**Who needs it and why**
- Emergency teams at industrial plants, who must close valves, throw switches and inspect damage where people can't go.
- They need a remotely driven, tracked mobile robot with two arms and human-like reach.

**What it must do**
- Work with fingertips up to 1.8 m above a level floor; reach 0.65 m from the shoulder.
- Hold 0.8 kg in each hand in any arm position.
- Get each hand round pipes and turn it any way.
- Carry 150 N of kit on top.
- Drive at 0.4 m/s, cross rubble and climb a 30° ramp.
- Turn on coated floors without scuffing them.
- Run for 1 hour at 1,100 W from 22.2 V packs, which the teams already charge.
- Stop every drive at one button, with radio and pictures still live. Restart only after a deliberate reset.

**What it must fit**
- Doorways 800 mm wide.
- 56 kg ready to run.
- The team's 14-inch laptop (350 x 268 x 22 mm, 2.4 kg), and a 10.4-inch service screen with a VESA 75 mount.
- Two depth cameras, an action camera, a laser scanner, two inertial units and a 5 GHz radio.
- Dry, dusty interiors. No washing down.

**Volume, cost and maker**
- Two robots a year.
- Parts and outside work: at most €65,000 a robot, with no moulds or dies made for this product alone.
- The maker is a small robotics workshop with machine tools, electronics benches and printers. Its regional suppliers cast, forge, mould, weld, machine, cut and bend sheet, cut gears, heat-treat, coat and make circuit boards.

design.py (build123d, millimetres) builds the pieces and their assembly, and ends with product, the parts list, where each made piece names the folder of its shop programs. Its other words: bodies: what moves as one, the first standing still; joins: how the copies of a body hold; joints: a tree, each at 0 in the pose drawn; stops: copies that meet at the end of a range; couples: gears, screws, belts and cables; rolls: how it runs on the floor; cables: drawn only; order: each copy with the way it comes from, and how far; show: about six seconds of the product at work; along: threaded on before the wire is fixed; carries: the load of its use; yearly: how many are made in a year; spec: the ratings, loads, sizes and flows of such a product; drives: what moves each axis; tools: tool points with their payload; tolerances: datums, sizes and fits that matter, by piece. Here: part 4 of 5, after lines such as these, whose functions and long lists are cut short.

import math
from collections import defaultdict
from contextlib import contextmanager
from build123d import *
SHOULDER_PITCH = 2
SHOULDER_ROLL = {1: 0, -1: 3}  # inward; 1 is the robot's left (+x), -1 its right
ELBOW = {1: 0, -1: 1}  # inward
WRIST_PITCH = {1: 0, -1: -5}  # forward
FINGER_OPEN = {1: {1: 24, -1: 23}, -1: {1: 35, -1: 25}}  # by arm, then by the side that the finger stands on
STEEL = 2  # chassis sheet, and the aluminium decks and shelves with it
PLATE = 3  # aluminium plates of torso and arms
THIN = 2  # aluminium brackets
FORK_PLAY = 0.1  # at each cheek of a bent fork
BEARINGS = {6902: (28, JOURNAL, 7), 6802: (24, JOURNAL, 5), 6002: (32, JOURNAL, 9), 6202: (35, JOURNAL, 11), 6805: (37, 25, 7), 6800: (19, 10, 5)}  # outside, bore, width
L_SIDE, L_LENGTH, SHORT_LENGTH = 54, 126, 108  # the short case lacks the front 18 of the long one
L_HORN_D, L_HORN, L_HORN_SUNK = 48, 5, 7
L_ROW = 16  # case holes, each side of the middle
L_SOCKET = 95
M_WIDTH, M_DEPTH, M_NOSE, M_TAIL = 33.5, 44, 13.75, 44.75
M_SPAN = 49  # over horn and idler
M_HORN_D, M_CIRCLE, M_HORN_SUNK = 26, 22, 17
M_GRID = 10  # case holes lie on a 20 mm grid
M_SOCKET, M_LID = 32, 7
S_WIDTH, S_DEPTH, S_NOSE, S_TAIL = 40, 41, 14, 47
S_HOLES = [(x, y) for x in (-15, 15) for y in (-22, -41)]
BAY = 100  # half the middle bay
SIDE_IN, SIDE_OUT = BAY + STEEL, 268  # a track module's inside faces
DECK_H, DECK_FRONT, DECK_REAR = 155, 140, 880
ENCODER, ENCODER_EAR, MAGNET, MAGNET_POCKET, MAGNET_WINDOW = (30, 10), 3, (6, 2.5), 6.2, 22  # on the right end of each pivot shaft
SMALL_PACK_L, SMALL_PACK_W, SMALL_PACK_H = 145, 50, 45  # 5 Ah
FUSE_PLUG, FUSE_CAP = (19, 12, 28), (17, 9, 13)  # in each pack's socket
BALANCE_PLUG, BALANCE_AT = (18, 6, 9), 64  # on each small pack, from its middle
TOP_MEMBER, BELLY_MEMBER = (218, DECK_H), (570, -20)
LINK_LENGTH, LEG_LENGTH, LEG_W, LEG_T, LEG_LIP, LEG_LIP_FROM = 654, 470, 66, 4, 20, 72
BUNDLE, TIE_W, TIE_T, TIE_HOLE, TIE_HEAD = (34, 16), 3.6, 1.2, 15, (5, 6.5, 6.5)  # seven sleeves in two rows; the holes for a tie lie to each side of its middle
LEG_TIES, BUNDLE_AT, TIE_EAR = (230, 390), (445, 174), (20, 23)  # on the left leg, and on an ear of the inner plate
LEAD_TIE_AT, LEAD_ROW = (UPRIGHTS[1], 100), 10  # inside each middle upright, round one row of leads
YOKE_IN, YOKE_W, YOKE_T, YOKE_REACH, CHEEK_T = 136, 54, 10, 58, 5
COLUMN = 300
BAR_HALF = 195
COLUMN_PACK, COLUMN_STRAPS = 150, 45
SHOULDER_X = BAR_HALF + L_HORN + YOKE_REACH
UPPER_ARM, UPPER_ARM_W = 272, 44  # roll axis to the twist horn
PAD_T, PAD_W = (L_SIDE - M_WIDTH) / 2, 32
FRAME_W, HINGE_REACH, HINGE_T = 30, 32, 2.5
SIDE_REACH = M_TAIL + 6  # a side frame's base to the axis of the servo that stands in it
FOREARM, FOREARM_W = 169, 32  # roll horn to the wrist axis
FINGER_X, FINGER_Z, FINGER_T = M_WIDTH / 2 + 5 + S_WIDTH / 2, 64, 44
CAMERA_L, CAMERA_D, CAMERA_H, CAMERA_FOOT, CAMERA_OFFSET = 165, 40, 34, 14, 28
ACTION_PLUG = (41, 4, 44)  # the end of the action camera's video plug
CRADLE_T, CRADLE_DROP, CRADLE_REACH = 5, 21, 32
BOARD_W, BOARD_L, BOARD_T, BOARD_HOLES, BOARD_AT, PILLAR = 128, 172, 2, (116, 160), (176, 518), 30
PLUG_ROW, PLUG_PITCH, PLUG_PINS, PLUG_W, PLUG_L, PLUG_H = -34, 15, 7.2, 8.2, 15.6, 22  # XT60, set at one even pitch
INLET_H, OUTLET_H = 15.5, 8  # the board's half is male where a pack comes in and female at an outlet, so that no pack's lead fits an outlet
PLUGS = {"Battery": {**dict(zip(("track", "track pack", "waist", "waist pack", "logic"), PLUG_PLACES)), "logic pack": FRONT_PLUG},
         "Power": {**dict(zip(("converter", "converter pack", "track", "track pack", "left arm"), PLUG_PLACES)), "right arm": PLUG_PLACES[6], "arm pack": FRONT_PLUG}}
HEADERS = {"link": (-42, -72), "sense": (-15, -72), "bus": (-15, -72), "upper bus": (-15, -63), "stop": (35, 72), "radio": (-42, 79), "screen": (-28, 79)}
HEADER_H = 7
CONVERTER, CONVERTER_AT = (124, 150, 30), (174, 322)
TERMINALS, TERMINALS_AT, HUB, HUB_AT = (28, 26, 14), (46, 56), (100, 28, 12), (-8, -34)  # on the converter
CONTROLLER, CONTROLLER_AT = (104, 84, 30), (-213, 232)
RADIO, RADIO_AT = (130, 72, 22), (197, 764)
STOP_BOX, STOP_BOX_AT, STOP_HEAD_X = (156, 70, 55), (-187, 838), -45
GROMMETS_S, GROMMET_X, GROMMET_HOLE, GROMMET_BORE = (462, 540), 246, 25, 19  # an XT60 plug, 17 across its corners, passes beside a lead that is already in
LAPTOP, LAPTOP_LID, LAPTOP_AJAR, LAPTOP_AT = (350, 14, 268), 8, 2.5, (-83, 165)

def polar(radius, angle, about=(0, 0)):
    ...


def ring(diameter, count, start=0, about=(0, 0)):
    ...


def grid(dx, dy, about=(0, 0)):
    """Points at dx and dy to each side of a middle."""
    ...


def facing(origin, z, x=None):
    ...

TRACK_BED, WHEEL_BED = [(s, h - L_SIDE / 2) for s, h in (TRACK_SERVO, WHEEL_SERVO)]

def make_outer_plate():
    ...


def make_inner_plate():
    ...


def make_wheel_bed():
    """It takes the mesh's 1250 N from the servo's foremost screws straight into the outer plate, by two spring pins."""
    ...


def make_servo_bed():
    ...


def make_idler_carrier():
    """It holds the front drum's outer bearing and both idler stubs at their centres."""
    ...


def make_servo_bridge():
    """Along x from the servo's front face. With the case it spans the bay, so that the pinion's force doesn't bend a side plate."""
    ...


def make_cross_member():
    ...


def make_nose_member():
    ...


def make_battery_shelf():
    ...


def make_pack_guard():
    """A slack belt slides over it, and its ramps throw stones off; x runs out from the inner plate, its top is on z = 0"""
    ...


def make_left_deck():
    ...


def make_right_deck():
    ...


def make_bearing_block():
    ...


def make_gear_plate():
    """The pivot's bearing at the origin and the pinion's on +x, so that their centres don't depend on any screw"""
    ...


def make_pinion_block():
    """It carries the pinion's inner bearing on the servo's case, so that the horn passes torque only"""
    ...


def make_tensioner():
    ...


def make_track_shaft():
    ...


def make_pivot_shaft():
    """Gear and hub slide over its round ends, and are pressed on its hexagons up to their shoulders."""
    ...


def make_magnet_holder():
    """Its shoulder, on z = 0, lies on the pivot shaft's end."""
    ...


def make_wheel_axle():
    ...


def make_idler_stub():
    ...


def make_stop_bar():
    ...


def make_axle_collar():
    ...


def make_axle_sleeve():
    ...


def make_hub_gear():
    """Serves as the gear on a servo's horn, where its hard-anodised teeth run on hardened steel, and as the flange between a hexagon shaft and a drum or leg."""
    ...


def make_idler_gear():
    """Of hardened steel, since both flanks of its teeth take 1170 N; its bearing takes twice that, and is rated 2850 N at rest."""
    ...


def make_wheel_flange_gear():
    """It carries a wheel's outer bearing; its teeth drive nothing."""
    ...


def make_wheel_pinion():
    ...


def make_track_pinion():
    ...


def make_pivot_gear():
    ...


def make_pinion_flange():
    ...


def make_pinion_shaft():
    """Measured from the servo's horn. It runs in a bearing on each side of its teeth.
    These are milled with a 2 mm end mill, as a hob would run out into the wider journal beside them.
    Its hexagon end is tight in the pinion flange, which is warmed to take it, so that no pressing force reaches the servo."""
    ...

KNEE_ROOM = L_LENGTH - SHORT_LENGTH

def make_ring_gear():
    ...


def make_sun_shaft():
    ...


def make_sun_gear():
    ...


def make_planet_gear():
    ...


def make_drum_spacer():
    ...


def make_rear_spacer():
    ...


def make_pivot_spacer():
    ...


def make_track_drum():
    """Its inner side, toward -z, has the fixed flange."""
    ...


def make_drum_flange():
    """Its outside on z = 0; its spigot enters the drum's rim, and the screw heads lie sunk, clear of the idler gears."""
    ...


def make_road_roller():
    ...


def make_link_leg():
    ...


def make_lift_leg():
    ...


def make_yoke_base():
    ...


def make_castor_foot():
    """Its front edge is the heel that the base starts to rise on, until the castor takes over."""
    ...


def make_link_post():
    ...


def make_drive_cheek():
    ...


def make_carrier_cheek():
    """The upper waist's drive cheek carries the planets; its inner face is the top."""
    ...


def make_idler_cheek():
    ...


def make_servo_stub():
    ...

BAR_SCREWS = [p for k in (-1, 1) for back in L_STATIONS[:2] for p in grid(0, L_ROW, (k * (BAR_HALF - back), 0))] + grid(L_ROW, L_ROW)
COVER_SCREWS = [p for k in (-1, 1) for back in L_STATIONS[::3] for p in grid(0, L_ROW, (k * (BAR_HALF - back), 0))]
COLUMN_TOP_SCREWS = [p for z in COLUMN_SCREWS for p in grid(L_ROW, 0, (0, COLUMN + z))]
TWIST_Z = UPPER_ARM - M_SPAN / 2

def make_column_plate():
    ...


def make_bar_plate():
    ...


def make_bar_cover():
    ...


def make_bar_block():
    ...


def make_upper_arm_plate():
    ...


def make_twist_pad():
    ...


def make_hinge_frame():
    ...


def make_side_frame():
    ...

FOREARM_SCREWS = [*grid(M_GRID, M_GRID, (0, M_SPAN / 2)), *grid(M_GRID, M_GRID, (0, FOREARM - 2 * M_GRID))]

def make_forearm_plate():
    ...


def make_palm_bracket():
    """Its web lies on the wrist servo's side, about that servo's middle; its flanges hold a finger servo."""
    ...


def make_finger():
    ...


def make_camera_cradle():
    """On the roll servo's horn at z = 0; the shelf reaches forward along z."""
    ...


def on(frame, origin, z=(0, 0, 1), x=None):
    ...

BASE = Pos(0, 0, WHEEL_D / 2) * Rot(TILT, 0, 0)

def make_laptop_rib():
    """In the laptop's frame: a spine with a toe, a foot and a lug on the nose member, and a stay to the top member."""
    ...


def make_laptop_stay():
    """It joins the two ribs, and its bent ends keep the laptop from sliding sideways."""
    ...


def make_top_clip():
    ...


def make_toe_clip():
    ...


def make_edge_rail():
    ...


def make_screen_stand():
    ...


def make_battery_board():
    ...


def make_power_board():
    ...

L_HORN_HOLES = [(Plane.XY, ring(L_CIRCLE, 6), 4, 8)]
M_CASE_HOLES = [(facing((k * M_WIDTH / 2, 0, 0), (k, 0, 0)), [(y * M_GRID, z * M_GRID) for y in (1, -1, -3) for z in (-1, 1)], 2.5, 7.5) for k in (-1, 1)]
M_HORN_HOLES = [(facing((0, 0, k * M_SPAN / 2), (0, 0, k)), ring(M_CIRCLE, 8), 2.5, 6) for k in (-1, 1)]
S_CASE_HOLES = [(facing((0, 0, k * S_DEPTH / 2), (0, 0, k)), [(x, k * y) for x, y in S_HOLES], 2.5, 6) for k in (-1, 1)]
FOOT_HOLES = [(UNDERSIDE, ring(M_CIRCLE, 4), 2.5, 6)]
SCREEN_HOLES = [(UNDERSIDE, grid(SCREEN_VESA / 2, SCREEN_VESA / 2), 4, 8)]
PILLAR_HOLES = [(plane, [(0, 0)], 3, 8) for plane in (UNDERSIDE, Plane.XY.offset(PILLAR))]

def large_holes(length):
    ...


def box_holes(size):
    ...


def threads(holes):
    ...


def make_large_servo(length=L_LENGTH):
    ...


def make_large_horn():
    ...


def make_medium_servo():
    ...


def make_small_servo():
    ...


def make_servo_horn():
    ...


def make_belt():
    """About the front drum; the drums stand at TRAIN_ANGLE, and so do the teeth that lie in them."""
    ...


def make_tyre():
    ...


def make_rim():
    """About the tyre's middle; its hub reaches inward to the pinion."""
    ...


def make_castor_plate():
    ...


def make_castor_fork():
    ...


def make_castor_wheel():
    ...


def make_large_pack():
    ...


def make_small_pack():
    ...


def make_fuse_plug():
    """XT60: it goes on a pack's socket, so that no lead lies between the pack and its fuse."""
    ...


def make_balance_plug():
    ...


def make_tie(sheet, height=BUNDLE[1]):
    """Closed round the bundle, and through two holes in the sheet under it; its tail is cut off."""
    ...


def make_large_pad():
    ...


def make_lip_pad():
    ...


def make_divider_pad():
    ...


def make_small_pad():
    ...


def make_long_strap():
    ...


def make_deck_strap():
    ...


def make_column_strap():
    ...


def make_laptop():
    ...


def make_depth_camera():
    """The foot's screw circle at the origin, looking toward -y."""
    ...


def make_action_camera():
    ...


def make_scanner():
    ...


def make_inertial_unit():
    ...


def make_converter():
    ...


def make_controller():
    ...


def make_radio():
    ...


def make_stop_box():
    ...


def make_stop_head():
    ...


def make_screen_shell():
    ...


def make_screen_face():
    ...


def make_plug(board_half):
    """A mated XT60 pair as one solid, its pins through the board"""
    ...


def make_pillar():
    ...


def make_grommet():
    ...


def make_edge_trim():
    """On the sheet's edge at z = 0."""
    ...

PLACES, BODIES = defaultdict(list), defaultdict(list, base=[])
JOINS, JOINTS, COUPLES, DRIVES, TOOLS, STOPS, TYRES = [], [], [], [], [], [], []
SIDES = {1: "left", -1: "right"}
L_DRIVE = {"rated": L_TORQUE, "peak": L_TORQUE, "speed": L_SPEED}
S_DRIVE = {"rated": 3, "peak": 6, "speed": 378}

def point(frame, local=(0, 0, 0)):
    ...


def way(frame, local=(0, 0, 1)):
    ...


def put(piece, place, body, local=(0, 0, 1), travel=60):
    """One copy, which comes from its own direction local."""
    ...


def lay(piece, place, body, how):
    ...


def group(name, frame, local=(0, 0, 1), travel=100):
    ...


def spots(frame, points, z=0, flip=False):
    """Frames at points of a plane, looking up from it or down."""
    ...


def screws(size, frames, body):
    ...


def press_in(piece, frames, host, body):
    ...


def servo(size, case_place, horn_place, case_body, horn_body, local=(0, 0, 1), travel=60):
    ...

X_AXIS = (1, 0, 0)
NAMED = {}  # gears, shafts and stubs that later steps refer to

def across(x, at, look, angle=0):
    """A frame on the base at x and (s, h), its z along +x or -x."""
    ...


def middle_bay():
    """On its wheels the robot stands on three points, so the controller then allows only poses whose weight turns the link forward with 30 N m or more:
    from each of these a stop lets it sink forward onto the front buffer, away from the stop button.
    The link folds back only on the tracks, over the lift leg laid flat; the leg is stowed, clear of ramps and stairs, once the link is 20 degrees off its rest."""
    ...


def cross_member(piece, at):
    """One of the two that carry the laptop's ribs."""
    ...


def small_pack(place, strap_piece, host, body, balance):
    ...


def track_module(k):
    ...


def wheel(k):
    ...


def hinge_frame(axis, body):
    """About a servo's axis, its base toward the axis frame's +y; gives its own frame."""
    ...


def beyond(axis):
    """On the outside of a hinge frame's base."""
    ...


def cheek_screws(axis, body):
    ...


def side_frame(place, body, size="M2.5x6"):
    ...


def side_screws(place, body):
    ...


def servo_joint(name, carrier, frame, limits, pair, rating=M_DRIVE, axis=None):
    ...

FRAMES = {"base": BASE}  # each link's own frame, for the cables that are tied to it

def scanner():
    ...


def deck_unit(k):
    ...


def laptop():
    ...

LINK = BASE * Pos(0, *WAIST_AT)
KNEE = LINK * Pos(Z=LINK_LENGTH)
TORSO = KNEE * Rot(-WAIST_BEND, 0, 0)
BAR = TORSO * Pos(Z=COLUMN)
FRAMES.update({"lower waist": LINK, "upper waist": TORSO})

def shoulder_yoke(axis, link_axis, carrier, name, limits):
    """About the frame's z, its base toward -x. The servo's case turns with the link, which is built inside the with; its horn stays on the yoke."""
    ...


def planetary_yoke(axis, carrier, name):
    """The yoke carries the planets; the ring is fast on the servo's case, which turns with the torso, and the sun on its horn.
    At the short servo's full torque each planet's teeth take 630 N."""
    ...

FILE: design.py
def torso():
    """Stretched out level in one line, torso and loaded arms ask 60 N m of the upper waist's 81."""
    body = "upper waist"
    faces = [on(TORSO, (0, k * L_SIDE / 2, 0), (0, k, 0), (-k, 0, 0)) for k in SIDES]  # rear, then front; y runs up the column
    with planetary_yoke(on(KNEE, (0, 0, 0), X_AXIS, (0, 0, 1)), "lower waist", body):
        for face in faces:
            plate = put("Column plate", face, body)
            NAMED.setdefault(body + " plates", []).append(plate)
            screws("M4x10", spots(face, grid(L_ROW, L_ROW), PLATE), body)
            if face is faces[0]:
                put("Bar block", BAR, body, (0, -1, 0))
                small_pack(on(TORSO, (0, L_SIDE / 2, COLUMN_PACK), (0, -1, 0)), "Column strap", plate, body, facing((SMALL_PACK_W / 2, BALANCE_AT, 14), X_AXIS, (0, 0, 1)))
            screws("M4x10", spots(face, COLUMN_TOP_SCREWS, PLATE), body)
        for face in faces:
            put("Bar plate", face * Pos(Y=COLUMN), body)
            if face is faces[0]:
                for k, side in SIDES.items():
                    case = on(BAR, (k * (BAR_HALF + L_HORN), 0, 0), (k, 0, 0))
                    pair = servo("Large", case, case * Rot(0, 0, k * SHOULDER_PITCH), body, f"{side} shoulder pitch")
                    servo_joint(f"{side} shoulder pitch", body, case, [-45, 225], pair, L_DRIVE, X_AXIS)
            screws("M4x10", spots(face * Pos(Y=COLUMN), BAR_SCREWS, PLATE), body)
        put("Bar cover", BAR * Pos(Z=L_SIDE / 2), body)
        screws("M4x10", spots(BAR, COVER_SCREWS, L_SIDE / 2 + THIN), body)


def hand(k, palm):
    """palm: the frame of the roll servo's horn."""
    side = SIDES[k]
    body, carrier = f"{side} wrist roll", f"{side} wrist pitch"
    case = on(palm, (0, 0, M_SPAN / 2), (0, 0, -1))
    servo_joint(body, carrier, palm, [-150, 150], servo("Medium", case, case, body, carrier))
    for j, finger in ((1, "first"), (-1, "second")):
        bracket, name = on(palm, (j * M_WIDTH / 2, 0, M_SPAN / 2), (j, 0, 0), (0, j, 0)), f"{side} {finger} finger"
        put("Palm bracket", bracket, body)
        screws("M2.5x6", spots(bracket, grid(M_GRID, M_GRID), THIN), body)
        case = on(palm, (j * FINGER_X, 0, FINGER_Z), (0, -1, 0))
        axis = case * Rot(0, 0, -j * FINGER_OPEN[k][j])
        pair = servo("Small", case, axis, body, name, (0, 1, 0), 80)
        screws("M2.5x6", spots(case, S_HOLES, S_DEPTH / 2 + FORK_PLAY + THIN), body)
        screws("M2.5x6", spots(case, S_HOLES[::3], -S_DEPTH / 2 - FORK_PLAY - THIN, True), body)
        root = on(axis, (0, HINGE_REACH, 0), (0, 1, 0), (j, 0, 0))
        with group(name, root):
            press_in("Insert M2.5x4", spots(root, ring(M_CIRCLE, 4), flip=True), tip := put("Finger", root, name), name)
            JOINS.append([put("Grip strip", root, name, (0, 1, 0)), tip, "glue"])
            screws("M2.5x6", spots(hinge_frame(axis, name), ring(M_CIRCLE, 4), HINGE_T), name)
        cheek_screws(axis, name)
        servo_joint(name, body, case, [FINGER_OPEN[k][j] - 49, FINGER_OPEN[k][j] + 11], pair, S_DRIVE, way(case, (0, 0, j)))  # positive closes
    TOOLS.append({"on": tip, "at": point(palm, (0, 0, FINGER_Z + 70)), "payload_kg": 0.8})


def forearm(k, arm):
    """From the elbow servo to the fingers. With the arm overhead, the hand meets the head when the elbow is about 100 degrees inward.
    With 0.8 kg in the hand and the forearm level, elbow or twist give 5.4 N m, half their stall torque: enough for minutes, but not for a long hold."""
    side = SIDES[k]
    twist, elbow, roll, pitch = [f"{side} {joint}" for joint in ("twist", "elbow", "forearm roll", "wrist pitch")]
    elbow_axis = on(arm, (0, 0, UPPER_ARM + HINGE_REACH), (0, 1, 0))
    bent = elbow_axis * Rot(0, 0, -k * ELBOW[k])
    fore = FRAMES[elbow] = FRAMES[roll] = on(bent, (0, -SIDE_REACH, 0), (0, -1, 0))
    case, frame = on(fore, (0, 0, M_SPAN / 2), (0, 0, -1), (0, -k, 0)), on(fore, (0, 0, 0), (0, 0, -1))
    servo_joint(roll, elbow, fore, [-150, 150], servo("Medium", case, case, roll, elbow))
    side_frame(frame, elbow)
    servo_joint(elbow, twist, elbow_axis, [-115, 115], servo("Medium", bent, elbow_axis, elbow, twist, (0, 1, 0)), axis=way(arm, (0, -k, 0)))
    side_screws(frame, elbow)
    case = on(fore, (0, 0, FOREARM), (k, 0, 0), (0, k, 0))
    axis = case * Rot(0, 0, k * WRIST_PITCH[k])
    for j in SIDES:
        face = on(fore, (0, j * M_WIDTH / 2, 0), (0, j, 0), (-j, 0, 0))
        put("Forearm plate", face, roll)
        if j > 0:
            pair = servo("Medium", case, axis, roll, pitch, (0, 1, 0))
        screws("M2.5x6", spots(face, FOREARM_SCREWS, THIN), roll)
    servo_joint(pitch, roll, case, [-100, 100], pair, axis=way(fore, X_AXIS))
    palm = FRAMES[pitch] = FRAMES[f"{side} wrist roll"] = fore * Pos(Z=FOREARM) * Rot(WRIST_PITCH[k], 0, 0) * Pos(Z=HINGE_REACH)
    with group(side + " hand", palm):
        hand(k, palm)
        screws("M2.5x6", spots(hinge_frame(axis, pitch), ring(M_CIRCLE, 4), HINGE_T), pitch)
    cheek_screws(axis, pitch)


def whole_arm(k):
    side = SIDES[k]
    carrier, body, twist = [f"{side} {joint}" for joint in ("shoulder pitch", "shoulder roll", "twist")]
    shoulder = BAR * Rot(SHOULDER_PITCH, 0, 0) * Pos(X=k * SHOULDER_X)
    FRAMES[carrier] = shoulder
    arm = FRAMES[body] = FRAMES[twist] = shoulder * Rot(0, -k * SHOULDER_ROLL[k], 0)
    axis = on(shoulder, (0, 0, 0), (0, -1, 0), (k, 0, 0))
    inward = 15 - SHOULDER_ROLL[k]
    with shoulder_yoke(axis, on(arm, (0, 0, 0), (0, -1, 0)), carrier, body, [inward - 210, inward] if k > 0 else [-inward, 210 - inward]):
        case = arm * Pos(Z=TWIST_Z)
        for j in SIDES:
            face = on(arm, (j * L_SIDE / 2, 0, 0), (j, 0, 0), (0, j, 0))
            put("Upper arm plate", face, body)
            screws("M4x10", spots(face, grid(L_ROW, L_ROW), PLATE), body)
            put("Twist pad", face * Pos(0, TWIST_Z, -PAD_T), body, (0, 1, 0))
            if j > 0:
                servo_joint(twist, body, case, [-150, 150], servo("Medium", case, case, body, twist))
            screws("M2.5x20", spots(face, grid(M_GRID, M_GRID, (0, TWIST_Z)), PLATE), body)
    elbow_axis = on(arm, (0, 0, UPPER_ARM + HINGE_REACH), (0, 1, 0))
    screws("M2.5x6", spots(hinge_frame(elbow_axis, twist), ring(M_CIRCLE, 4), HINGE_T), twist)
    with group(side + " forearm", arm):
        forearm(k, arm)
    cheek_screws(elbow_axis, twist)


def head():
    neck = BAR * Pos(Z=L_SIDE / 2 + THIN)
    FRAMES.update({joint: neck for joint in ("head pan", "head tilt", "head roll")})
    side_frame(neck, "upper waist", "M2.5x10")
    case = neck * Pos(Z=SIDE_REACH - 2 * M_GRID) * Rot(0, 0, 180)
    servo_joint("head pan", "upper waist", case, [-90, 90], servo("Medium", case, case, "upper waist", "head pan"))
    side_screws(neck, "upper waist")
    collar = case * Pos(Z=M_SPAN / 2) * Rot(0, 0, -90)
    side_frame(collar, "head pan")
    axis = on(neck, (0, 0, 2 * SIDE_REACH - 2 * M_GRID + M_SPAN / 2), X_AXIS)
    servo_joint("head tilt", "head pan", axis, [-45, 45], servo("Medium", axis, axis, "head pan", "head tilt", (0, 1, 0)))
    side_screws(collar, "head pan")
    top = beyond(axis)
    with group("head", top):
        case = on(top, (0, 0, M_WIDTH / 2), (0, -1, 0), (0, 0, -1))
        servo_joint("head roll", "head tilt", case, [-25, 25], servo("Medium", case, case, "head tilt", "head roll"))
        screws("M2.5x6", spots(hinge_frame(axis, "head tilt"), grid(M_GRID, M_GRID), HINGE_T), "head tilt")
        put("Inertial unit", top * Pos(Z=M_WIDTH), "head tilt")
        screws("M2.5x6", spots(top, grid(M_GRID, M_GRID)[::3], M_WIDTH + THIN), "head tilt")
        cradle = on(top, (0, -M_SPAN / 2, M_WIDTH / 2), (0, -1, 0))
        put("Camera cradle", cradle, "head roll")
        screws("M2.5x10", spots(cradle, ring(M_CIRCLE, 4, 45), CRADLE_T), "head roll")
        foot = on(cradle, (0, -CRADLE_DROP, CRADLE_REACH), (0, 1, 0))
        camera = put("Depth camera", foot, "head roll")
        screws("M2.5x10", spots(foot, ring(M_CIRCLE, 4), -CRADLE_T, True), "head roll")
        JOINS.append([put("Action camera", foot * Location((-CAMERA_OFFSET - 26, 0, CAMERA_FOOT + CAMERA_H), -8), "head roll"), camera, "glue"])
    cheek_screws(axis, "head tilt")


def bundle_ties():
    """They keep the bundle in the lane between the left leg and the inner plate, away from the stop bar, its buffer and the lift's gear."""
    JOINS.append([lay("Ear tie", across(BAY, BUNDLE_AT, -1, 90), "base", "tied"), "Inner plate-2", "tie"])
    for reach in LEG_TIES:
        JOINS.append([lay("Leg tie", on(LINK, (YOKE_IN / 2 + LEG_T, 0, reach), X_AXIS, (0, -1, 0)), "lower waist", "tied"), "Link leg-1", "tie"])


def lead_ties():
    """They hold the leads of packs and track servos away from the belts' edges."""
    for k in SIDES:
        JOINS.append([lay("Lead tie", across(k * SIDE_OUT, LEAD_TIE_AT, -k), "base", "tied"), NAMED[SIDES[k] + " outer plate"], "tie"])


def robot():
    middle_bay()
    for k in SIDES:
        track_module(k)
        wheel(k)
        deck_unit(k)
    cross_member("Nose member", WHEEL_BED)
    scanner()
    cross_member("Cross member", TOP_MEMBER)
    laptop()
    torso()
    for k in SIDES:
        whole_arm(k)
    head()
    bundle_ties()
    lead_ties()


robot()

# ================================================================ cables
# Rails, all from 22.2 V packs. No two packs are joined, so any may be changed alone. Each has a fuse in the plug on its own socket, 30 A unless said.
# Each current is that of all its servos at full torque:
#   right outer large pack -> battery board, 25 A fuse, relay -> right track -> right wheel, 18.6 A
#   column pack -> battery board, 25 A fuse, relay -> lower waist -> lift, 18.6 A
#   left inner large pack -> power board, 25 A fuse, relay -> left track -> left wheel, 18.6 A
#   right inner large pack, 50 A fuse, 42.7 A -> power board, 25 A fuse, relay -> left shoulder pitch -> roll, 18.6 A;
#       and 30 A fuse, relay -> upper waist -> right shoulder pitch -> roll, 24.1 A
#   left outer large pack -> power board, 30 A fuse, relay -> converter, 23 A; its 12 V, 40 A, each output with its own current limit:
#       -> twist -> elbow -> forearm roll -> wrist pitch -> wrist roll -> both fingers, for each arm
#       -> head pan -> tilt -> roll; -> scanner tilt -> camera tilt; -> scanner
#   deck pack -> battery board, 5 A fuse, key switch -> controller, relay coils, radio and screen, 1.2 A; these stay on in a stop
#   5 V: USB of laptop and controller
# The boards' inlets are male and their outlets female, so a pack's lead fits no outlet; each braking resistor has a 15 A fuse of its own.
# The stop button opens both ends of all six relay coils, and so cuts every drive; the controller can drop them too, for a remote stop or a flat pack.
# Only the reset button brings them back, and the controller allows that only while no servo answers, which shows up a welded contact.
# Each servo holds its motor, encoders and driver, and has two sockets; one sleeve carries supply and serial bus from servo to servo.
#   The controller's bus enters at both wheels, the lift and the camera tilt; for the upper body it passes the power board and joins the sleeves at the foot of the link.
# Sensors: lift encoder -> waist encoder -> controller; both depth cameras, the scanner and the head's inertial unit -> laptop; action camera -> radio;
#   the head's leads share one sleeve; radio and the base's inertial unit -> USB hub; hub, controller and screen -> laptop
# The sleeves' plugs, and the ties that hold them to the column, the bar and the arms, are left out
CABLES = []
SLEEVE, RED_WIRE = "#151516 rubber", "#d8381c rubber"
LANE, ROW = 8.6, 7.3  # from sleeve to sleeve in the bundle, and between its two rows
EAR_X, LEG_X = BAY - BUNDLE[1] / 2, YOKE_IN / 2 + LEG_T + BUNDLE[1] / 2
BOW = [("base", (EAR_X, BUNDLE_AT[0] - 12, BUNDLE_AT[1]), 0), ("base", (EAR_X, BUNDLE_AT[0] + 4, BUNDLE_AT[1]), 0), ("base", (89, 522, 161), 0),  # middle and heading of the bundle
       ("lower waist", (86, 84, 105), 90), ("lower waist", (83, 42, 168), 142), *[("lower waist", (LEG_X, 0, reach), 90) for reach in LEG_TIES]]


def port(name, local, out):
    """Where a lead leaves a copy, and which way."""
    piece, _, number = name.rpartition("-")
    place = PLACES[piece][int(number) - 1]
    return [(next(body for body in BODIES if name in BODIES[body]), Vector(point(place, local)), Vector(way(place, out)))]


def socket(joint, n, face=1):
    name = next(drive["by"][0] for drive in DRIVES if drive["joint"] == joint)
    if name.startswith(("Large", "Short")):
        return port(name, (5 * n, face * (L_SIDE / 2 - 2), KNEE_ROOM * name.startswith("Short") - L_HORN - L_SOCKET), (0, face, 0))
    return port(name, (5 * n, -M_SOCKET, 2 - (M_DEPTH if name.startswith("Medium") else S_DEPTH) / 2), (0, 0, -1))


def plug(board, name):
    return port(board + " board-1", (*PLUGS[board][name], BOARD_T + PLUG_H), (0, 0, 1))


def pack(name):
    return port(NAMED[name], (0, 0, FUSE_PLUG[2]), (0, 0, 1))


def balance_plug(n):
    return port(f"Balance plug-{n}", (0, 0, BALANCE_PLUG[2]), (0, 0, 1))


def grommet(k, n, lane, along=0):
    """Through its lane of the tie on the upright and up through a deck, clear of the belt's edge and the board's."""
    tied = [(SIDE_OUT - LEAD_ROW / 2, LEAD_TIE_AT[0] + lane, LEAD_TIE_AT[1] + rise) for rise in (-TIE_W / 2, TIE_W / 2)]
    return via("base", *tied, *[(GROMMET_X + 3, GROMMETS_S[n] + along, DECK_H + rise) for rise in (0, 30)], k=k)


def encoder(n, end):
    return port(f"Joint encoder-{n}", (0, end * ENCODER[0] / 2, ENCODER[1] - 4), (0, end, 0))


def hub(x, face=1):
    return port("USB hub-1", (x, face * HUB[1] / 2, HUB[2] / 2), (0, face, 0))


def header(board, name):
    return port(board + " board-1", (*HEADERS[name], BOARD_T + HEADER_H), (0, 0, 1))


def converter(s):
    return port("Converter-1", (-CONVERTER[0] / 2, s - CONVERTER_AT[1], CONVERTER[2] / 2), (-1, 0, 0))


def controller(x, face=1):
    return port("Controller-1", (x, face * CONTROLLER[1] / 2 - (2 if face > 0 else 0), CONTROLLER[2] / 2), (0, face, 0))


def computer(x):
    return port("Laptop-1", (x, 0, LAPTOP[2] - 30), (0, 1, 0))


def via(body, *points, k=1, shift=(0, 0, 0)):
    return [(body, Vector(point(FRAMES[body] * Pos(*shift), (k * x, y, z))), None) for x, y, z in points]


def branch(on_sleeve, out):
    """Where a lead leaves a sleeve on the base."""
    return [(*on_sleeve[0][:2], Vector(way(BASE, out)).normalized())]


def tangents(route):
    places = [place for _, place, _ in route]
    inner = [((b - a).normalized() * (c - b).length + (c - b).normalized() * (b - a).length).normalized() for a, b, c in zip(places, places[1:], places[2:])]
    return [route[0][2], *[given or free for (*_, given), free in zip(route[1:], inner)], -route[-1][2]]


def cable(d, route, finish=SLEEVE):
    through = [[body, [round(v, 2) for v in place], [round(v, 4) for v in along]] for (body, place, _), along in zip(route, tangents(route))]
    CABLES.append({"d": d, "finish": finish, "through": through})


def leads(d, route):
    """A red and a black wire side by side."""
    sides, side = [], Vector(way(BASE, (0.3, 1, 0.2)))
    for along in tangents(route):
        side = (side - along * side.dot(along)).normalized()
        sides.append(side * (d / 2 + 0.1))
    for k, finish in ((1, RED_WIRE), (-1, SLEEVE)):
        cable(d, [(body, place + side * k, out) for (body, place, out), side in zip(route, sides)], finish)


def up_the_link(n):
    """Lane n of the bundle: tied to the inner plate's ear, through a bow beside the link, tied twice to the left leg, and through the loop behind the upper waist.
    The bow is 292 to 332 long, and nearly straight when the link is folded back, with its ends 287 apart: it can't reach the stop bar, and never enters the legs' way."""
    apart, stack, fan = (n + 2.5) * LANE, (0, 0.4 * n * LANE, -0.9 * n * LANE), (-0.8 * n * LANE, 0.3 * n * LANE, -0.5 * n * LANE)
    route = [(body, via(body, at, shift=(ROW / 2 * (-1)**n, *polar(n * LANE / 2, heading - 90)))[0][1], Vector(way(BASE, (0, *polar(1, heading))))) for body, at, heading in BOW]
    if n < -1:  # two sleeves arch above the rest
        route += via("lower waist", (82, 4, 448), (69, 26, 518), shift=(0, apart, 0)) + via("lower waist", (48, 72, 529), (40, 136, 495), (38, 180, 515), shift=(-apart, 0, -apart))
    else:
        route += via("lower waist", (80, 56, 456), shift=stack) + via("lower waist", (64, 140, 452), (50, 208, 478), shift=fan)
    return route + via("upper waist", (27, 204, 38), (16, 87, 57), shift=(-0.8 * n * LANE, 0, 0.6 * n * LANE))


def up_the_column(n):
    return up_the_link(n) + via("upper waist", (0, 39, 125), (6, 41, 204), shift=(-n * LANE, 0, 0))


def supply():
    leads(4, pack("Large pack-4") + via("base", (-238, 514, 80)) + grommet(-1, 0, -6) + via("base", (-249, 462, 218), (-227, 475, 235)) + plug("Battery", "track pack"))
    leads(4, pack("Large pack-2") + via("base", (239, 528, 77)) + grommet(1, 1, 12.5, 4) + via("base", (228, 540, 228), (160, 520, 244)) + plug("Power", "converter pack"))
    leads(4, pack("Large pack-1") + via("base", (176, 512, 84), (238, 514, 76)) + grommet(1, 0, -3, 4) + via("base", (240, 476, 226), (200, 492, 244)) + plug("Power", "track pack"))
    leads(5, pack("Large pack-3") + via("base", (-146, 440, 86), (-100, 372, 84), (0, 362, 84), (100, 380, 88), (190, 430, 96), (244, 488, 76)) + grommet(1, 0, -11.5, -3)
          + via("base", (259, 460, 219), (223, 454, 249)) + plug("Power", "arm pack"))
    leads(4, pack("Small pack-1") + via("base", (-305, 396, 173), (-279, 422, 165), (-190, 412, 169), (-154, 406, 207), (-147, 430, 230)) + plug("Battery", "logic pack"))
    leads(4, plug("Power", "converter") + via("base", (130, 466, 232), (170, 424, 222), (212, 416, 198))
          + port("Converter-1", (TERMINALS_AT[0], TERMINALS_AT[1] + TERMINALS[1] / 2, CONVERTER[2] + TERMINALS[2] / 2), (0, 1, 0)))
    leads(2.5, plug("Battery", "logic") + via("base", (-170, 466, 228), (-180, 400, 216), (-173, 331, 204), (-165, 308, 174)) + controller(40))
    mouth, out = via("upper waist", (-46, 56, 56))[0][:2], Vector(way(TORSO, (-1, -2, -1))).normalized()  # of the sleeve, where the column pack's leads leave it
    cable(8, plug("Battery", "waist pack") + via("base", (-164, 478, 246), (-112, 450, 236), (-86, 400, 186), (-66, 356, 140), (0, 340, 130), (64, 356, 140), (85, 400, 151))
          + up_the_link(3) + [(*mouth, -out)])
    leads(4, pack("Small pack-2") + via("upper waist", (-14, 10, 31), (-42, 24, 40)) + [(*mouth, out)])
    cable(3, balance_plug(1) + via("base", (-250, 388, 228), (-240, 416, 216), (-224, 418, 196)) + port("Small pack-1", (-SMALL_PACK_W / 2, -28, 34), (-1, 0, 0)), RED_WIRE)
    cable(3, balance_plug(2) + via("upper waist", (52, 30, 196), (48, 58, 147), (46, 39, 118), (43, 20, 149))
          + port("Small pack-2", (SMALL_PACK_W / 2, 24, 10), (1, 0, 0)), RED_WIRE)
    cable(5, port("Stop box-1", (STOP_BOX[0] / 2, 0, STOP_BOX[2] / 2), (1, 0, 0))
          + via("base", (-83, 815, 180), (-112, 740, 164), (-128, 657, 194), (-138, 610, 218)) + header("Battery", "stop"))
    cable(4, header("Battery", "link") + via("base", (-210, 434, 216), (-150, 380, 219), (-82, 346, 190), (0, 328, 160), (90, 346, 202), (124, 408, 212), (132, 434, 214))
          + header("Power", "link"))
    cable(3, header("Power", "radio") + via("base", (130, 612, 210), (110, 680, 176), (106, 750, 168)) + port("Radio-1", (-RADIO[0] / 2, 10, 11), (-1, 0, 0)))
    cable(3, header("Power", "screen") + via("base", (146, 612, 212), (124, 680, 200), (118, 730, 220)) + port("Screen shell-1", (-70, -10, 0), (0, 0, -1)))

def base_drives():
    cable(7, plug("Power", "track") + via("base", (174, 504, 252), (226, 520, 236)) + grommet(1, 1, 5, -4)[::-1] + via("base", (238, 504, 66), (193, 424, 80), (153, 376, 80))
          + socket("left track", 1))
    cable(7, plug("Battery", "track") + via("base", (-235, 503, 237), (-244, 530, 229)) + grommet(-1, 1, 5)[::-1] + via("base", (-240, 506, 66), (-193, 424, 80), (-153, 376, 80))
          + socket("right track", 1, -1))
    for k, side in SIDES.items():
        cable(7, socket(f"{side} track", -1, k) + via("base", (132, 338, 90), (102, 290, 96), (84, 200, 108), (90, 76, 132), (140, 22, 136), (172, -4, 120), k=k) + socket(f"{side} wheel", 1, k))
    cable(4, controller(-10, -1) + via("base", (-216, 140, 166), (-196, 30, 130), (-180, -18, 112)) + socket("right wheel", -1, -1))
    cable(4, controller(30, -1) + via("base", (-160, 150, 168), (-100, 90, 156), (0, 60, 142), (120, 16, 146), (168, -18, 118)) + socket("left wheel", -1))
    leads(3.5, plug("Battery", "waist") + via("base", (-180, 494, 250), (-120, 480, 244), (-88, 446, 190), (-86, 424, 100), (-78, 424, 48)) + socket("lower waist", -1, -1))
    cable(7, socket("lower waist", 1) + via("base", (-69, 605, 26), (-76, 640, 60), (-78, 687, 70)) + socket("lift", 1, -1))
    cable(4, controller(10) + via("base", (-190, 312, 176), (-108, 330, 168), (-88, 372, 110), (-92, 440, 64), (-88, 520, 60), (-84, 610, 4), (-74, 670, -36)) + socket("lift", 1))
    cable(3, encoder(2, -1) + via("base", (-108, 758, 30), (-108, 680, 42), (-108, 560, 50), (-108, 504, 66)) + encoder(1, 1))
    cable(3, encoder(1, -1) + via("base", (-108, 484, 128), (-108, 438, 108), (-101, 400, 100), (-90, 350, 122), (-94, 322, 160), (-130, 312, 166), (-180, 304, 168)) + controller(20))


def base_signals():
    cable(4, controller(-30) + via("base", (-232, 316, 190), (-110, 338, 196), (0, 318, 162), (96, 336, 206), (146, 404, 210), (158, 432, 214)) + header("Power", "bus"))
    cable(3, controller(-10) + via("base", (-218, 322, 188), (-214, 380, 222), (-196, 428, 218)) + header("Battery", "sense"))
    cable(3, port("Inertial unit-1", (0, -6, 5), (0, -1, 0)) + via("base", (248, 380, 176), (240, 346, 196), (208, 324, 193)) + hub(33))
    cable(4, computer(150) + via("base", (160, 140, 250), (170, 210, 200)) + hub(10, -1))
    cable(5, converter(266) + via("base", (86, 268, 156), (72, 250, 118), (66, 150, 76), (56, 90, 56)) + socket("scanner tilt", -1))
    cable(5, socket("scanner tilt", 1) + via("base", (46, 100, 44), (20, 170, 70), (-60, 256, 116), (-76, 272, 150), (-86, 246, 172)) + socket("camera tilt", -1))
    cable(4, socket("camera tilt", 1) + via("base", (-88, 246, 182), (-98, 296, 178), (-160, 300, 176)) + controller(30))
    cable(4, computer(-110) + via("base", (-110, 140, 268), (-140, 170, 214), (-190, 160, 184)) + controller(10, -1))
    cable(4, computer(-96) + via("base", (-84, 160, 262), (-62, 260, 236), (-81, 334, 213), (-119, 336, 215))
          + port("Depth camera-1", (0, CAMERA_D / 2, CAMERA_FOOT + CAMERA_H / 2), (0, 1, 0)))
    cable(4, computer(30) + via("base", (30, 136, 240), (10, 140, 120), (0, 150, 30), (0, 110, -20)) + port("Laser scanner-1", (0, 31, 14), (0, 1, 0)))
    cable(4, converter(278) + via("base", (84, 282, 156), (60, 256, 104), (30, 166, 30), (16, 112, -22)) + port("Laser scanner-1", (-14, 31, 14), (0, 1, 0)), RED_WIRE)
    cable(4, hub(-33) + via("base", (128, 340, 192), (108, 410, 186), (118, 464, 164), (106, 600, 162), (107, 720, 164)) + port("Radio-1", (-RADIO[0] / 2, -14, 11), (-1, 0, 0)))
    cable(4, computer(130) + via("base", (138, 146, 250), (140, 260, 204), (138, 350, 198), (112, 416, 190), (107, 456, 170), (108, 600, 168), (110, 700, 190))
          + port("Screen shell-1", (-70, -30, 0), (0, 0, -1)), RED_WIRE)


def upper_body():
    """The loops behind the bar leave each sleeve slack at both ends of the shoulders' ranges."""
    cable(8, plug("Power", "right arm") + via("base", (196, 466, 254), (152, 400, 246), (104, 374, 214), (100, 402, 167)) + up_the_link(2)
          + via("upper waist", (-32, 37, 66)) + socket("upper waist", 1))
    cable(8, socket("upper waist", -1) + via("upper waist", (-38, 2, 80), (-39, 24, 200), (-45, 4, 277), (-45, 1, 334), (-74, -2, 358))
          + socket("right shoulder pitch", -1, -1))
    bus_joins, video_leaves = via("base", (132, 406, 240)), via("base", (79, 278, 193))
    cable(8, plug("Power", "left arm") + via("base", (170, 470, 242)) + bus_joins + via("base", (106, 393, 212), (97, 406, 190)) + up_the_column(-2)
          + via("upper waist", (46, 14, 270), (46, -1, 336), (74, -5, 358)) + socket("left shoulder pitch", -1))
    cable(8, socket("left shoulder pitch", 1) + via("upper waist", (112, 30, 357), (142, 102, 324)) + via("left shoulder pitch", (-43, 84, -30), (6, 119, 6))
          + via("left shoulder roll", (11, 78, 64))
          + socket("left shoulder roll", 1))
    cable(8, socket("right shoulder pitch", 1, -1) + via("upper waist", (-139, 28, 362), (-179, 48, 306))
          + via("right shoulder pitch", (58, 59, -68), (5, 117, -33)) + via("right shoulder roll", (-5, 80, 64))
          + socket("right shoulder roll", 1))
    cable(8, converter(356) + via("base", (80, 377, 182)) + up_the_column(-3) + via("upper waist", (44, 66, 274), (56, 150, 294), (120, 168, 294))
          + via("left shoulder pitch", (-50, 74, -40), (6, 102, -22))
          + via("left shoulder roll", (14, 76, 62), (2, 12, 105), (-2, -18, 175)) + socket("left twist", 1))
    cable(8, converter(320) + via("base", (78, 342, 162)) + up_the_column(1) + via("upper waist", (-50, 60, 281), (-104, 182, 296), (-176, 196, 284))
          + via("right shoulder pitch", (44, 120, -38), (5, 105, -30))
          + via("right shoulder roll", (2, 76, 66), (0, 14, 110), (2, -14, 175)) + socket("right twist", 1))
    cable(7, converter(338) + via("base", (87, 349, 164)) + up_the_column(0) + via("upper waist", (-4, 46, 299)) + socket("head pan", 1))
    cable(7, socket("head pan", -1) + via("upper waist", (18, 52, 311), (34, 82, 328)) + via("head pan", (8, 77, 56), (-46, 39, 73), (-43, 19, 74))
          + socket("head tilt", 1))
    cable(5, socket("head tilt", -1) + via("head pan", (-46, -2, 81), (-58, 33, 101)) + via("head tilt", (-45, 49, 144)) + socket("head roll", 1))
    mouth = via("head tilt", (38, 38, 160))
    neck = via("head pan", (44, 51, 110), (46, 46, 50)) + via("upper waist", (36, 42, 320))
    cable(9, computer(90) + via("base", (92, 160, 250)) + video_leaves + via("base", (78, 369, 174)) + up_the_column(-1) + neck[::-1] + mouth
          + via("head roll", (34, 0, 173)) + port("Depth camera-2", (30, CAMERA_D / 2, CAMERA_FOOT + CAMERA_H / 2), (0, 1, 0)))
    into_sleeve = [(*mouth[0][:2], Vector(way(TORSO, (0, -1, 1))).normalized())]
    cable(4, port("Action camera-1", ACTION_PLUG, (1, 0, 0)) + via("head roll", (12, -49, 233), (24, -19, 206)) + into_sleeve)
    cable(4, branch(video_leaves, (1, 1, 0.2)) + via("base", (126, 331, 206), (127, 414, 189), (118, 470, 170), (109, 620, 174), (107, 730, 174)) + port("Radio-1", (-RADIO[0] / 2, -2, 11), (-1, 0, 0)))
    cable(3, header("Power", "upper bus") + via("base", (154, 446, 218)) + branch(bus_joins, (1, 1, -0.4)))
    cable(3, port("Inertial unit-2", (6, 0, 5), (1, 0, 0)) + via("head tilt", (26, 10, 178)) + into_sleeve)


def arm_chains():
    cable(8, socket("left twist", -1) + via("left shoulder roll", (-27, -42, 196), (-70, -49, 215), (-72, -38, 263))
          + via("left twist", (-46, -55, 299), (-22, -51, 328)) + socket("left elbow", -1))
    cable(8, socket("left elbow", 1) + via("left elbow", (-24, -57, -28), (-81, -39, -12))
          + via("left forearm roll", (-100, -16, 54), (-66, -5, 104), (-8, -5, 98), (26, -5, 74)) + socket("left forearm roll", 1))
    cable(8, socket("left forearm roll", -1) + via("left forearm roll", (7, 2, 75), (-23, 0, 76), (-51, 2, 87), (-55, 5, 122)) + socket("left wrist pitch", 1))
    cable(8, socket("left wrist pitch", -1) + via("left forearm roll", (-46, -3, 149), (-64, 24, 182)) + via("left wrist roll", (-82, 92, 38), (-25, 58, 82))
          + socket("left wrist roll", 1))
    cable(7, socket("left wrist roll", -1) + via("left wrist roll", (14, 57, 82), (50, 65, 54)) + socket("left first finger", 1))
    cable(6, socket("left first finger", -1) + via("left wrist roll", (65, 45, 35), (92, 11, 43), (58, -32, 47), (0, -36, 56), (-58, -32, 44), (-91, 12, 41), (-66, 46, 34)) + socket("left second finger", 1))
    cable(8, socket("right twist", -1) + via("right shoulder roll", (-1, -33, 167), (-32, -36, 146), (-69, -39, 175), (-45, -42, 244))
          + via("right twist", (-21, -59, 306)) + socket("right elbow", -1))
    cable(8, socket("right elbow", 1) + via("right elbow", (5, -51, 0)) + via("right forearm roll", (30, -45, 49), (42, -11, 83), (21, 7, 102), (-24, 9, 85))
          + socket("right forearm roll", 1))
    cable(8, socket("right forearm roll", -1) + via("right forearm roll", (-13, -5, 73), (28, -5, 80), (46, -5, 93), (47, -5, 123)) + socket("right wrist pitch", 1))
    cable(8, socket("right wrist pitch", -1) + via("right forearm roll", (52, -19, 148), (30, -55, 169), (-32, -34, 171))
          + via("right wrist roll", (-46, 24, -7), (-55, 71, 49), (-18, 54, 79)) + socket("right wrist roll", 1))
    cable(7, socket("right wrist roll", -1) + via("right wrist roll", (14, 57, 82), (50, 65, 54)) + socket("right first finger", 1))
    cable(7, socket("right first finger", -1) + via("right wrist roll", (30, 52, 24), (-30, 56, 22)) + socket("right second finger", 1))


supply()
base_drives()
base_signals()
upper_body()
arm_chains()

# ================================================================ pieces
POWDER, BLACK, BRIGHT, NYLON = "#1d1e20 paint", "#1d1e20 anodised", "aluminium", "#222325 plastic"
MADE = {
    ("mild steel S235", POWDER): ["Inner plate", "Outer plate"],
    ("aluminium 5052-H32", POWDER): ["Cross member", "Nose member", "Battery shelf", "Pack guard", "Left deck", "Right deck", "Screen stand", "Laptop stay", "Link leg", "Lift leg"],
    ("aluminium 5052-H32", BLACK): ["Hinge frame", "Side frame", "Palm bracket"],
    ("aluminium 6061-T6", POWDER): ["Link post", "Drive cheek", "Column plate", "Bar plate", "Bar cover", "Upper arm plate"],
    ("aluminium 6061-T6", BLACK): ["Bearing block", "Gear plate", "Pinion block", "Servo bed", "Wheel bed", "Servo bridge", "Idler carrier", "Tensioner", "Yoke base", "Castor foot", "Idler cheek", "Bar block", "Twist pad", "Stop bar"],
    ("aluminium 6061-T6", BRIGHT): ["Forearm plate", "Axle collar", "Axle sleeve", "Servo stub", "Magnet holder"],
    ("aluminium 7075-T6", BRIGHT): ["Wheel flange gear", "Track shaft", "Wheel axle"],
    ("aluminium 7075-T6", "#a39e80 anodised"): ["Hub gear"],
    ("aluminium 7075-T6", BLACK): ["Pinion flange", "Carrier cheek"],
    ("steel C45", "blackened steel"): ["Pivot shaft", "Idler stub"],
    ("alloy steel 42CrMo4", "blackened steel"): ["Pinion shaft", "Pivot gear", "Ring gear", "Sun shaft", "Idler gear", "Track pinion", "Wheel pinion"],
    ("case-hardening steel 16MnCr5", "steel"): ["Sun gear", "Planet gear"],
    ("PA12", NYLON): ["Track drum", "Drum flange", "Road roller", "Drum spacer", "Rear spacer", "Pivot spacer", "Camera cradle", "Laptop rib"],
    ("PA12", "#34363a plastic"): ["Finger"],
    ("PA12", "white plastic"): ["Top clip", "Toe clip", "Edge rail"],
    ("FR4", "#1f9a3c plastic"): ["Battery board", "Power board"],
}
PIECES = {name: {"folder": name.lower().replace(" ", "_"), "material": material, "finish": finish} for (material, finish), names in MADE.items() for name in names}
PIECES["Bright hinge frame"] = {**PIECES["Hinge frame"], "finish": BRIGHT}


def unit(name, material, finish, grams, holes=()):
    return {"bought": name, "material": material, "finish": finish, "grams": grams, **({"threads": threads(holes)} if holes else {})}


LARGE = "smart servo 54 x 54 x 126, 24 V 200 W brushless, 501:1 cycloidal, encoders and driver, 44 N m, 33 rpm"
SHORT = "smart servo 54 x 54 x 108, 24 V 100 W brushless, 501:1 cycloidal, encoders and driver, 25.3 N m, 33 rpm"
MEDIUM = "smart servo 33.5 x 58.5 x 44, 12 V coreless, 272.5:1, encoder and driver, 10.6 N m stall"
SMALL = "smart servo 40 x 61 x 41, 12 V, 200:1, encoder and driver, 6 N m stall"
WHEEL = "pneumatic wheel 200 x 50 on a nylon rim"
CASTOR = "swivel castor, top plate 77 x 67, 75 x 25 polyurethane, 75 kg"
LINCH = "linch pin 4.5 x 31 with spring ring, a clip for a shaft's end"
STOP = "emergency stop station 156 x 70, 40 mm head, 2 NC, with reset button and key switch"
MONITOR = "service screen 10.4 inch, 9 to 30 V 8 W, VESA 75"
ALLOY, CASE, AMBER = "aluminium 6061-T6", "#1a1a1c plastic", "#f0a020 plastic"
PIECES.update({
    "Large servo": unit(LARGE, ALLOY, "#202123 paint", 780, large_holes(L_LENGTH)), "Large horn": unit(LARGE, ALLOY, "#3a3b3e anodised", 75, L_HORN_HOLES),
    "Short servo": unit(SHORT, ALLOY, "#202123 paint", 665, large_holes(SHORT_LENGTH)), "Short horn": unit(SHORT, ALLOY, "#3a3b3e anodised", 75, L_HORN_HOLES),
    "Medium servo": unit(MEDIUM, ALLOY, "#242528 paint", 148, M_CASE_HOLES), "Medium horn": unit(MEDIUM, ALLOY, BRIGHT, 17, M_HORN_HOLES),
    "Small servo": unit(SMALL, "PA6-GF30", "#242528 plastic", 113, S_CASE_HOLES), "Small horn": unit(SMALL, ALLOY, BRIGHT, 17, M_HORN_HOLES),
    "Track belt": {**unit("cleated track, timing belt T20, 120 wide, endless, 108 teeth", "rubber", "black rubber", 2000), "flexible": True},
    "Tyre": unit(WHEEL, "rubber", "black rubber", 380), "Wheel rim": unit(WHEEL, "PA6", "#a9acab plastic", 290),
    "Castor plate": unit(CASTOR, "zinc steel", "zinc steel", 153), "Castor fork": unit(CASTOR, "zinc steel", "zinc steel", 194), "Castor wheel": unit(CASTOR, "rubber", "grey", 87),
    "Large pack": unit("lithium-polymer battery pack 22.2 V 10 Ah 25C with XT60 socket, protection and thermistor", "ABS", "#26282b plastic", 1500),
    "Small pack": unit("lithium-polymer battery pack 22.2 V 5 Ah 50C with XT60 socket, protection and thermistor", "ABS", "#7c8a96 plastic", 800),
    "Large pad": unit("self-adhesive foam pad 136 x 166 x 2", "foam", "black", 5), "Small pad": unit("self-adhesive foam pad 46 x 141 x 2", "foam", "black", 2),
    "Divider pad": unit("self-adhesive foam pad 48 x 162 x 2", "foam", "black", 2), "Lip pad": unit("self-adhesive foam tape 15 x 1, cut to 142", "foam", "black", 0.2),
    "Long strap": {**unit("hook-and-loop strap 20 x 450", "fabric", CASE, 9), "flexible": True},
    "Deck strap": {**unit("hook-and-loop strap 20 x 250", "fabric", CASE, 5), "flexible": True},
    "Column strap": {**unit("hook-and-loop strap 20 x 260", "fabric", CASE, 5), "flexible": True},
    "Laptop": unit("laptop computer 14 inch with its own battery", "ABS", "#26272a plastic", 2400),
    "Depth camera": unit("depth camera, USB, 5 V 2.5 W", "ABS", CASE, 170, FOOT_HOLES),
    "Action camera": unit("action camera in its frame, on an adhesive two-prong mount", "PC", "#2c2e2d plastic", 160),
    "Laser scanner": unit("laser scanner 62 x 62 x 88, 270 degrees, 12 V 8 W", "PC", CASE, 210, FOOT_HOLES),
    "Inertial unit": unit("inertial measuring unit, nine axes, USB", "FR4", "#b4261c plastic", 8),
    "Converter": unit("DC/DC converter 24 V to 12 V 40 A, with eight current-limited outputs", ALLOY, "#e4e4e2 paint", 750, box_holes(CONVERTER)),
    "Controller": unit("microcontroller with serial servo ports, 24 V 3 W, in its case", "ABS", "#8a8d8c plastic", 160, box_holes(CONTROLLER)),
    "Radio": unit("5 GHz radio and HD video transmitter, 9 to 30 V 9 W", "ABS", "white plastic", 200, box_holes(RADIO)),
    "Stop box": unit(STOP, "ABS", "#f0b018 plastic", 220, box_holes(STOP_BOX)), "Stop head": unit(STOP, "PA6", "red plastic", 14),
    "Screen shell": unit(MONITOR, "ABS", "white plastic", 400, SCREEN_HOLES), "Screen face": unit(MONITOR, "ABS", "#050505 plastic", 450),
    "Inlet plug": unit("XT60 connector pair, male on the board and female on the pack's lead, 60 A", "PA6", AMBER, 8),
    "Outlet plug": unit("XT60 connector pair, female on the board and male on the load's lead, 60 A", "PA6", AMBER, 8),
    **{f"Fuse plug {amps} A": unit(f"XT60 plug with in-line fuse holder, cover and a {amps} A 58 V cartridge fuse", "PA6", CASE, 16) for amps in (30, 50)},
    **{name: {**unit("cable tie 3.6 x 140, nylon, 180 N", "PA6", CASE, 0.7), "flexible": True} for name in ("Leg tie", "Ear tie", "Lead tie")},
    "Balance plug": unit("balancing plug, 7 poles at 2.5 mm, with a self-adhesive pad", "PA6", "white plastic", 1),
    "Pillar": unit("hexagon standoff M3 x 30, female-female, nylon", "PA6", "white plastic", 1, PILLAR_HOLES),
    "Grommet": unit("rubber grommet for a 25 mm hole, 25 x 19, 2 mm panel", "rubber", "#55575a rubber", 2),
    "Edge trim": unit("self-adhesive rubber edge trim for 2 mm sheet, 5 x 8, cut to 46", "rubber", "black rubber", 1.5),
    "Large washer": unit("large washer ISO7093 M6, 18 x 1.6, zinc steel", "zinc steel", "zinc steel", 2.8),
    "Shim washer": unit("shim washer 15 x 21 x 1", "zinc steel", "zinc steel", 1.3),
    "Linch pin": unit(LINCH, "zinc steel", "zinc steel", 5), "Linch ring": {**unit(LINCH, "spring steel", "zinc steel", 1.2), "flexible": True},
    "USB hub": unit("USB hub with four ports, self-adhesive, 5 V", "ABS", CASE, 35),
    "Joint encoder": unit("absolute magnetic angle encoder 30 x 10 with two ears, 14 bit, serial bus, 5 V", "ABS", CASE, 12),
    "Buffer sleeve": unit("rubber hose 16 x 24, cut to 30", "rubber", "black rubber", 9),
    "Knee buffer": unit("self-adhesive buffer pad 12 x 10 x 6, polyurethane rubber, 95 Shore A", "rubber", "black rubber", 0.9),
    "Grip strip": unit("self-adhesive anti-slip rubber strip 40 x 2, cut to 60", "rubber", "black rubber", 5),
    "Spring pin": unit("slotted spring pin ISO 8752 4.5 x 14, heavy duty", "spring steel", "blackened steel", 1.1),
    "Dowel 6x18": unit("hardened dowel pin 6 m6 x 18, steel, ISO 8734", "bearing steel 100Cr6", "steel", 4),
    "Magnet": unit("disc magnet 6 x 2.5 for angle encoders, magnetised across its diameter, neodymium", "neodymium magnet", "nickel", 0.5),
    "Dowel 4x12": unit("hardened dowel pin 4 m6 x 12, steel, ISO 8734", "bearing steel 100Cr6", "steel", 1.2),
    "Diamond pin 4x12": unit("diamond locating pin, shank 4 m6 x 6, head 3.97 0/-0.01 x 6 with lands of 1.2, hardened steel", "bearing steel 100Cr6", "steel", 1),
    "Nut M2.5": {"bought": "ISO4032 M2.5"}, "Nut M4": {"bought": "ISO4032 M4"}, "Cap screw M4x25": {"bought": "ISO4762 M4x25"},
    "Press nut M4": {"bought": "CLINCH M4"}, "Insert M3x4": {"bought": "INSERT M3x4"}, "Insert M2.5x4": {"bought": "INSERT M2.5x4"},
    "Cap screw M4x70": {"bought": "ISO4762 M4x70"}, "Jack screw M5x25": {"bought": "ISO4762 M5x25"}, "Countersunk screw M4x12": {"bought": "ISO10642 M4x12"},
    **{f"Bearing {size} {side}": {"bought": f"BEARING {size}"} for size in BEARINGS for side in ("inner", "outer")},
    **{name: {"bought": "ISO7380 " + name.split()[1], "finish": "blackened steel" if " M4" in name else "zinc steel"} for name in PLACES if name.startswith("Screw")},
})


def copies(piece, shape):
    return [place * shape for place in PLACES[piece]]


if __name__ == "__main__":
    assembly = Compound(children=[
        *copies("Inner plate", make_inner_plate()),  # Inner plate
        *copies("Outer plate", make_outer_plate()),  # Outer plate
        *copies("Cross member", make_cross_member()),  # Cross member
        *copies("Nose member", make_nose_member()),  # Nose member
        *copies("Battery shelf", make_battery_shelf()),  # Battery shelf
        *copies("Pack guard", make_pack_guard()),  # Pack guard
        *copies("Left deck", make_left_deck()),  # Left deck
        *copies("Right deck", make_right_deck()),  # Right deck
        *copies("Screen stand", make_screen_stand()),  # Screen stand
        *copies("Laptop stay", make_laptop_stay()),  # Laptop stay
        *copies("Link leg", make_link_leg()),  # Link leg
        *copies("Lift leg", make_lift_leg()),  # Lift leg
        *copies("Hinge frame", make_hinge_frame()),  # Hinge frame
        *copies("Side frame", make_side_frame()),  # Side frame
        *copies("Palm bracket", make_palm_bracket()),  # Palm bracket
        *copies("Link post", make_link_post()),  # Link post
        *copies("Drive cheek", make_drive_cheek()),  # Drive cheek
        *copies("Column plate", make_column_plate()),  # Column plate
        *copies("Bar plate", make_bar_plate()),  # Bar plate
        *copies("Bar cover", make_bar_cover()),  # Bar cover
        *copies("Upper arm plate", make_upper_arm_plate()),  # Upper arm plate
        *copies("Bearing block", make_bearing_block()),  # Bearing block
        *copies("Gear plate", make_gear_plate()),  # Gear plate
        *copies("Pinion block", make_pinion_block()),  # Pinion block
        *copies("Servo bed", make_servo_bed()),  # Servo bed
        *copies("Wheel bed", make_wheel_bed()),  # Wheel bed
        *copies("Servo bridge", make_servo_bridge()),  # Servo bridge
        *copies("Idler carrier", make_idler_carrier()),  # Idler carrier
        *copies("Tensioner", make_tensioner()),  # Tensioner
        *copies("Yoke base", make_yoke_base()),  # Yoke base
        *copies("Castor foot", make_castor_foot()),  # Castor foot
        *copies("Idler cheek", make_idler_cheek()),  # Idler cheek
        *copies("Bar block", make_bar_block()),  # Bar block
        *copies("Twist pad", make_twist_pad()),  # Twist pad
        *copies("Forearm plate", make_forearm_plate()),  # Forearm plate
        *copies("Axle collar", make_axle_collar()),  # Axle collar
        *copies("Axle sleeve", make_axle_sleeve()),  # Axle sleeve
        *copies("Servo stub", make_servo_stub()),  # Servo stub
        *copies("Magnet holder", make_magnet_holder()),  # Magnet holder
        *copies("Stop bar", make_stop_bar()),  # Stop bar
        *copies("Hub gear", make_hub_gear()),  # Hub gear
        *copies("Wheel pinion", make_wheel_pinion()),  # Wheel pinion
        *copies("Track shaft", make_track_shaft()),  # Track shaft
        *copies("Wheel axle", make_wheel_axle()),  # Wheel axle
        *copies("Idler gear", make_idler_gear()),  # Idler gear
        *copies("Track pinion", make_track_pinion()),  # Track pinion
        *copies("Pivot gear", make_pivot_gear()),  # Pivot gear
        *copies("Pinion flange", make_pinion_flange()),  # Pinion flange
        *copies("Pivot shaft", make_pivot_shaft()),  # Pivot shaft
        *copies("Idler stub", make_idler_stub()),  # Idler stub
        *copies("Pinion shaft", make_pinion_shaft()),  # Pinion shaft
        *copies("Carrier cheek", make_carrier_cheek()),  # Carrier cheek
        *copies("Ring gear", make_ring_gear()),  # Ring gear
        *copies("Sun shaft", make_sun_shaft()),  # Sun shaft
        *copies("Sun gear", make_sun_gear()),  # Sun gear
        *copies("Planet gear", make_planet_gear()),  # Planet gear
        *copies("Track drum", make_track_drum()),  # Track drum
        *copies("Drum flange", make_drum_flange()),  # Drum flange
        *copies("Road roller", make_road_roller()),  # Road roller
        *copies("Drum spacer", make_drum_spacer()),  # Drum spacer
        *copies("Rear spacer", make_rear_spacer()),  # Rear spacer
        *copies("Pivot spacer", make_pivot_spacer()),  # Pivot spacer
        *copies("Camera cradle", make_camera_cradle()),  # Camera cradle
        *copies("Laptop rib", make_laptop_rib()),  # Laptop rib
        *copies("Finger", make_finger()),  # Finger
        *copies("Top clip", make_top_clip()),  # Top clip
        *copies("Toe clip", make_toe_clip()),  # Toe clip
        *copies("Edge rail", make_edge_rail()),  # Edge rail
        *copies("Battery board", make_battery_board()),  # Battery board
        *copies("Power board", make_power_board()),  # Power board
        *copies("Wheel flange gear", make_wheel_flange_gear()),  # Wheel flange gear
        *copies("Bright hinge frame", make_hinge_frame()),  # Bright hinge frame
        *copies("Large servo", make_large_servo()),  # Large servo
        *copies("Large horn", make_large_horn()),  # Large horn
        *copies("Short servo", make_large_servo(SHORT_LENGTH)),  # Short servo
        *copies("Short horn", make_large_horn()),  # Short horn
        *copies("Medium servo", make_medium_servo()),  # Medium servo
        *copies("Medium horn", make_servo_horn()),  # Medium horn
        *copies("Small servo", make_small_servo()),  # Small servo
        *copies("Small horn", make_servo_horn()),  # Small horn
        *copies("Track belt", make_belt()),  # Track belt
        *copies("Tyre", make_tyre()),  # Tyre
        *copies("Wheel rim", make_rim()),  # Wheel rim
        *copies("Castor plate", make_castor_plate()),  # Castor plate
        *copies("Castor fork", make_castor_fork()),  # Castor fork
        *copies("Castor wheel", make_castor_wheel()),  # Castor wheel
        *copies("Large pack", make_large_pack()),  # Large pack
        *copies("Small pack", make_small_pack()),  # Small pack
        *copies("Large pad", make_large_pad()),  # Large pad
        *copies("Small pad", make_small_pad()),  # Small pad
        *copies("Divider pad", make_divider_pad()),  # Divider pad
        *copies("Lip pad", make_lip_pad()),  # Lip pad
        *copies("Long strap", make_long_strap()),  # Long strap
        *copies("Deck strap", make_deck_strap()),  # Deck strap
        *copies("Column strap", make_column_strap()),  # Column strap
        *copies("Laptop", make_laptop()),  # Laptop
        *copies("Depth camera", make_depth_camera()),  # Depth camera
        *copies("Action camera", make_action_camera()),  # Action camera
        *copies("Laser scanner", make_scanner()),  # Laser scanner
        *copies("Inertial unit", make_inertial_unit()),  # Inertial unit
        *copies("Converter", make_converter()),  # Converter
        *copies("Controller", make_controller()),  # Controller
        *copies("Radio", make_radio()),  # Radio
        *copies("Stop box", make_stop_box()),  # Stop box
        *copies("Stop head", make_stop_head()),  # Stop head
        *copies("Screen shell", make_screen_shell()),  # Screen shell
        *copies("Screen face", make_screen_face()),  # Screen face
        *copies("Inlet plug", make_plug(INLET_H)),  # Inlet plug
        *copies("Outlet plug", make_plug(OUTLET_H)),  # Outlet plug
        *copies("Fuse plug 30 A", make_fuse_plug()),  # Fuse plug 30 A
        *copies("Fuse plug 50 A", make_fuse_plug()),  # Fuse plug 50 A
        *copies("Balance plug", make_balance_plug()),  # Balance plug
        *copies("Leg tie", make_tie(LEG_T)),  # Leg tie
        *copies("Ear tie", make_tie(STEEL)),  # Ear tie
        *copies("Lead tie", make_tie(STEEL, LEAD_ROW)),  # Lead tie
        *copies("Pillar", make_pillar()),  # Pillar
        *copies("Grommet", make_grommet()),  # Grommet
        *copies("Edge trim", make_edge_trim()),  # Edge trim
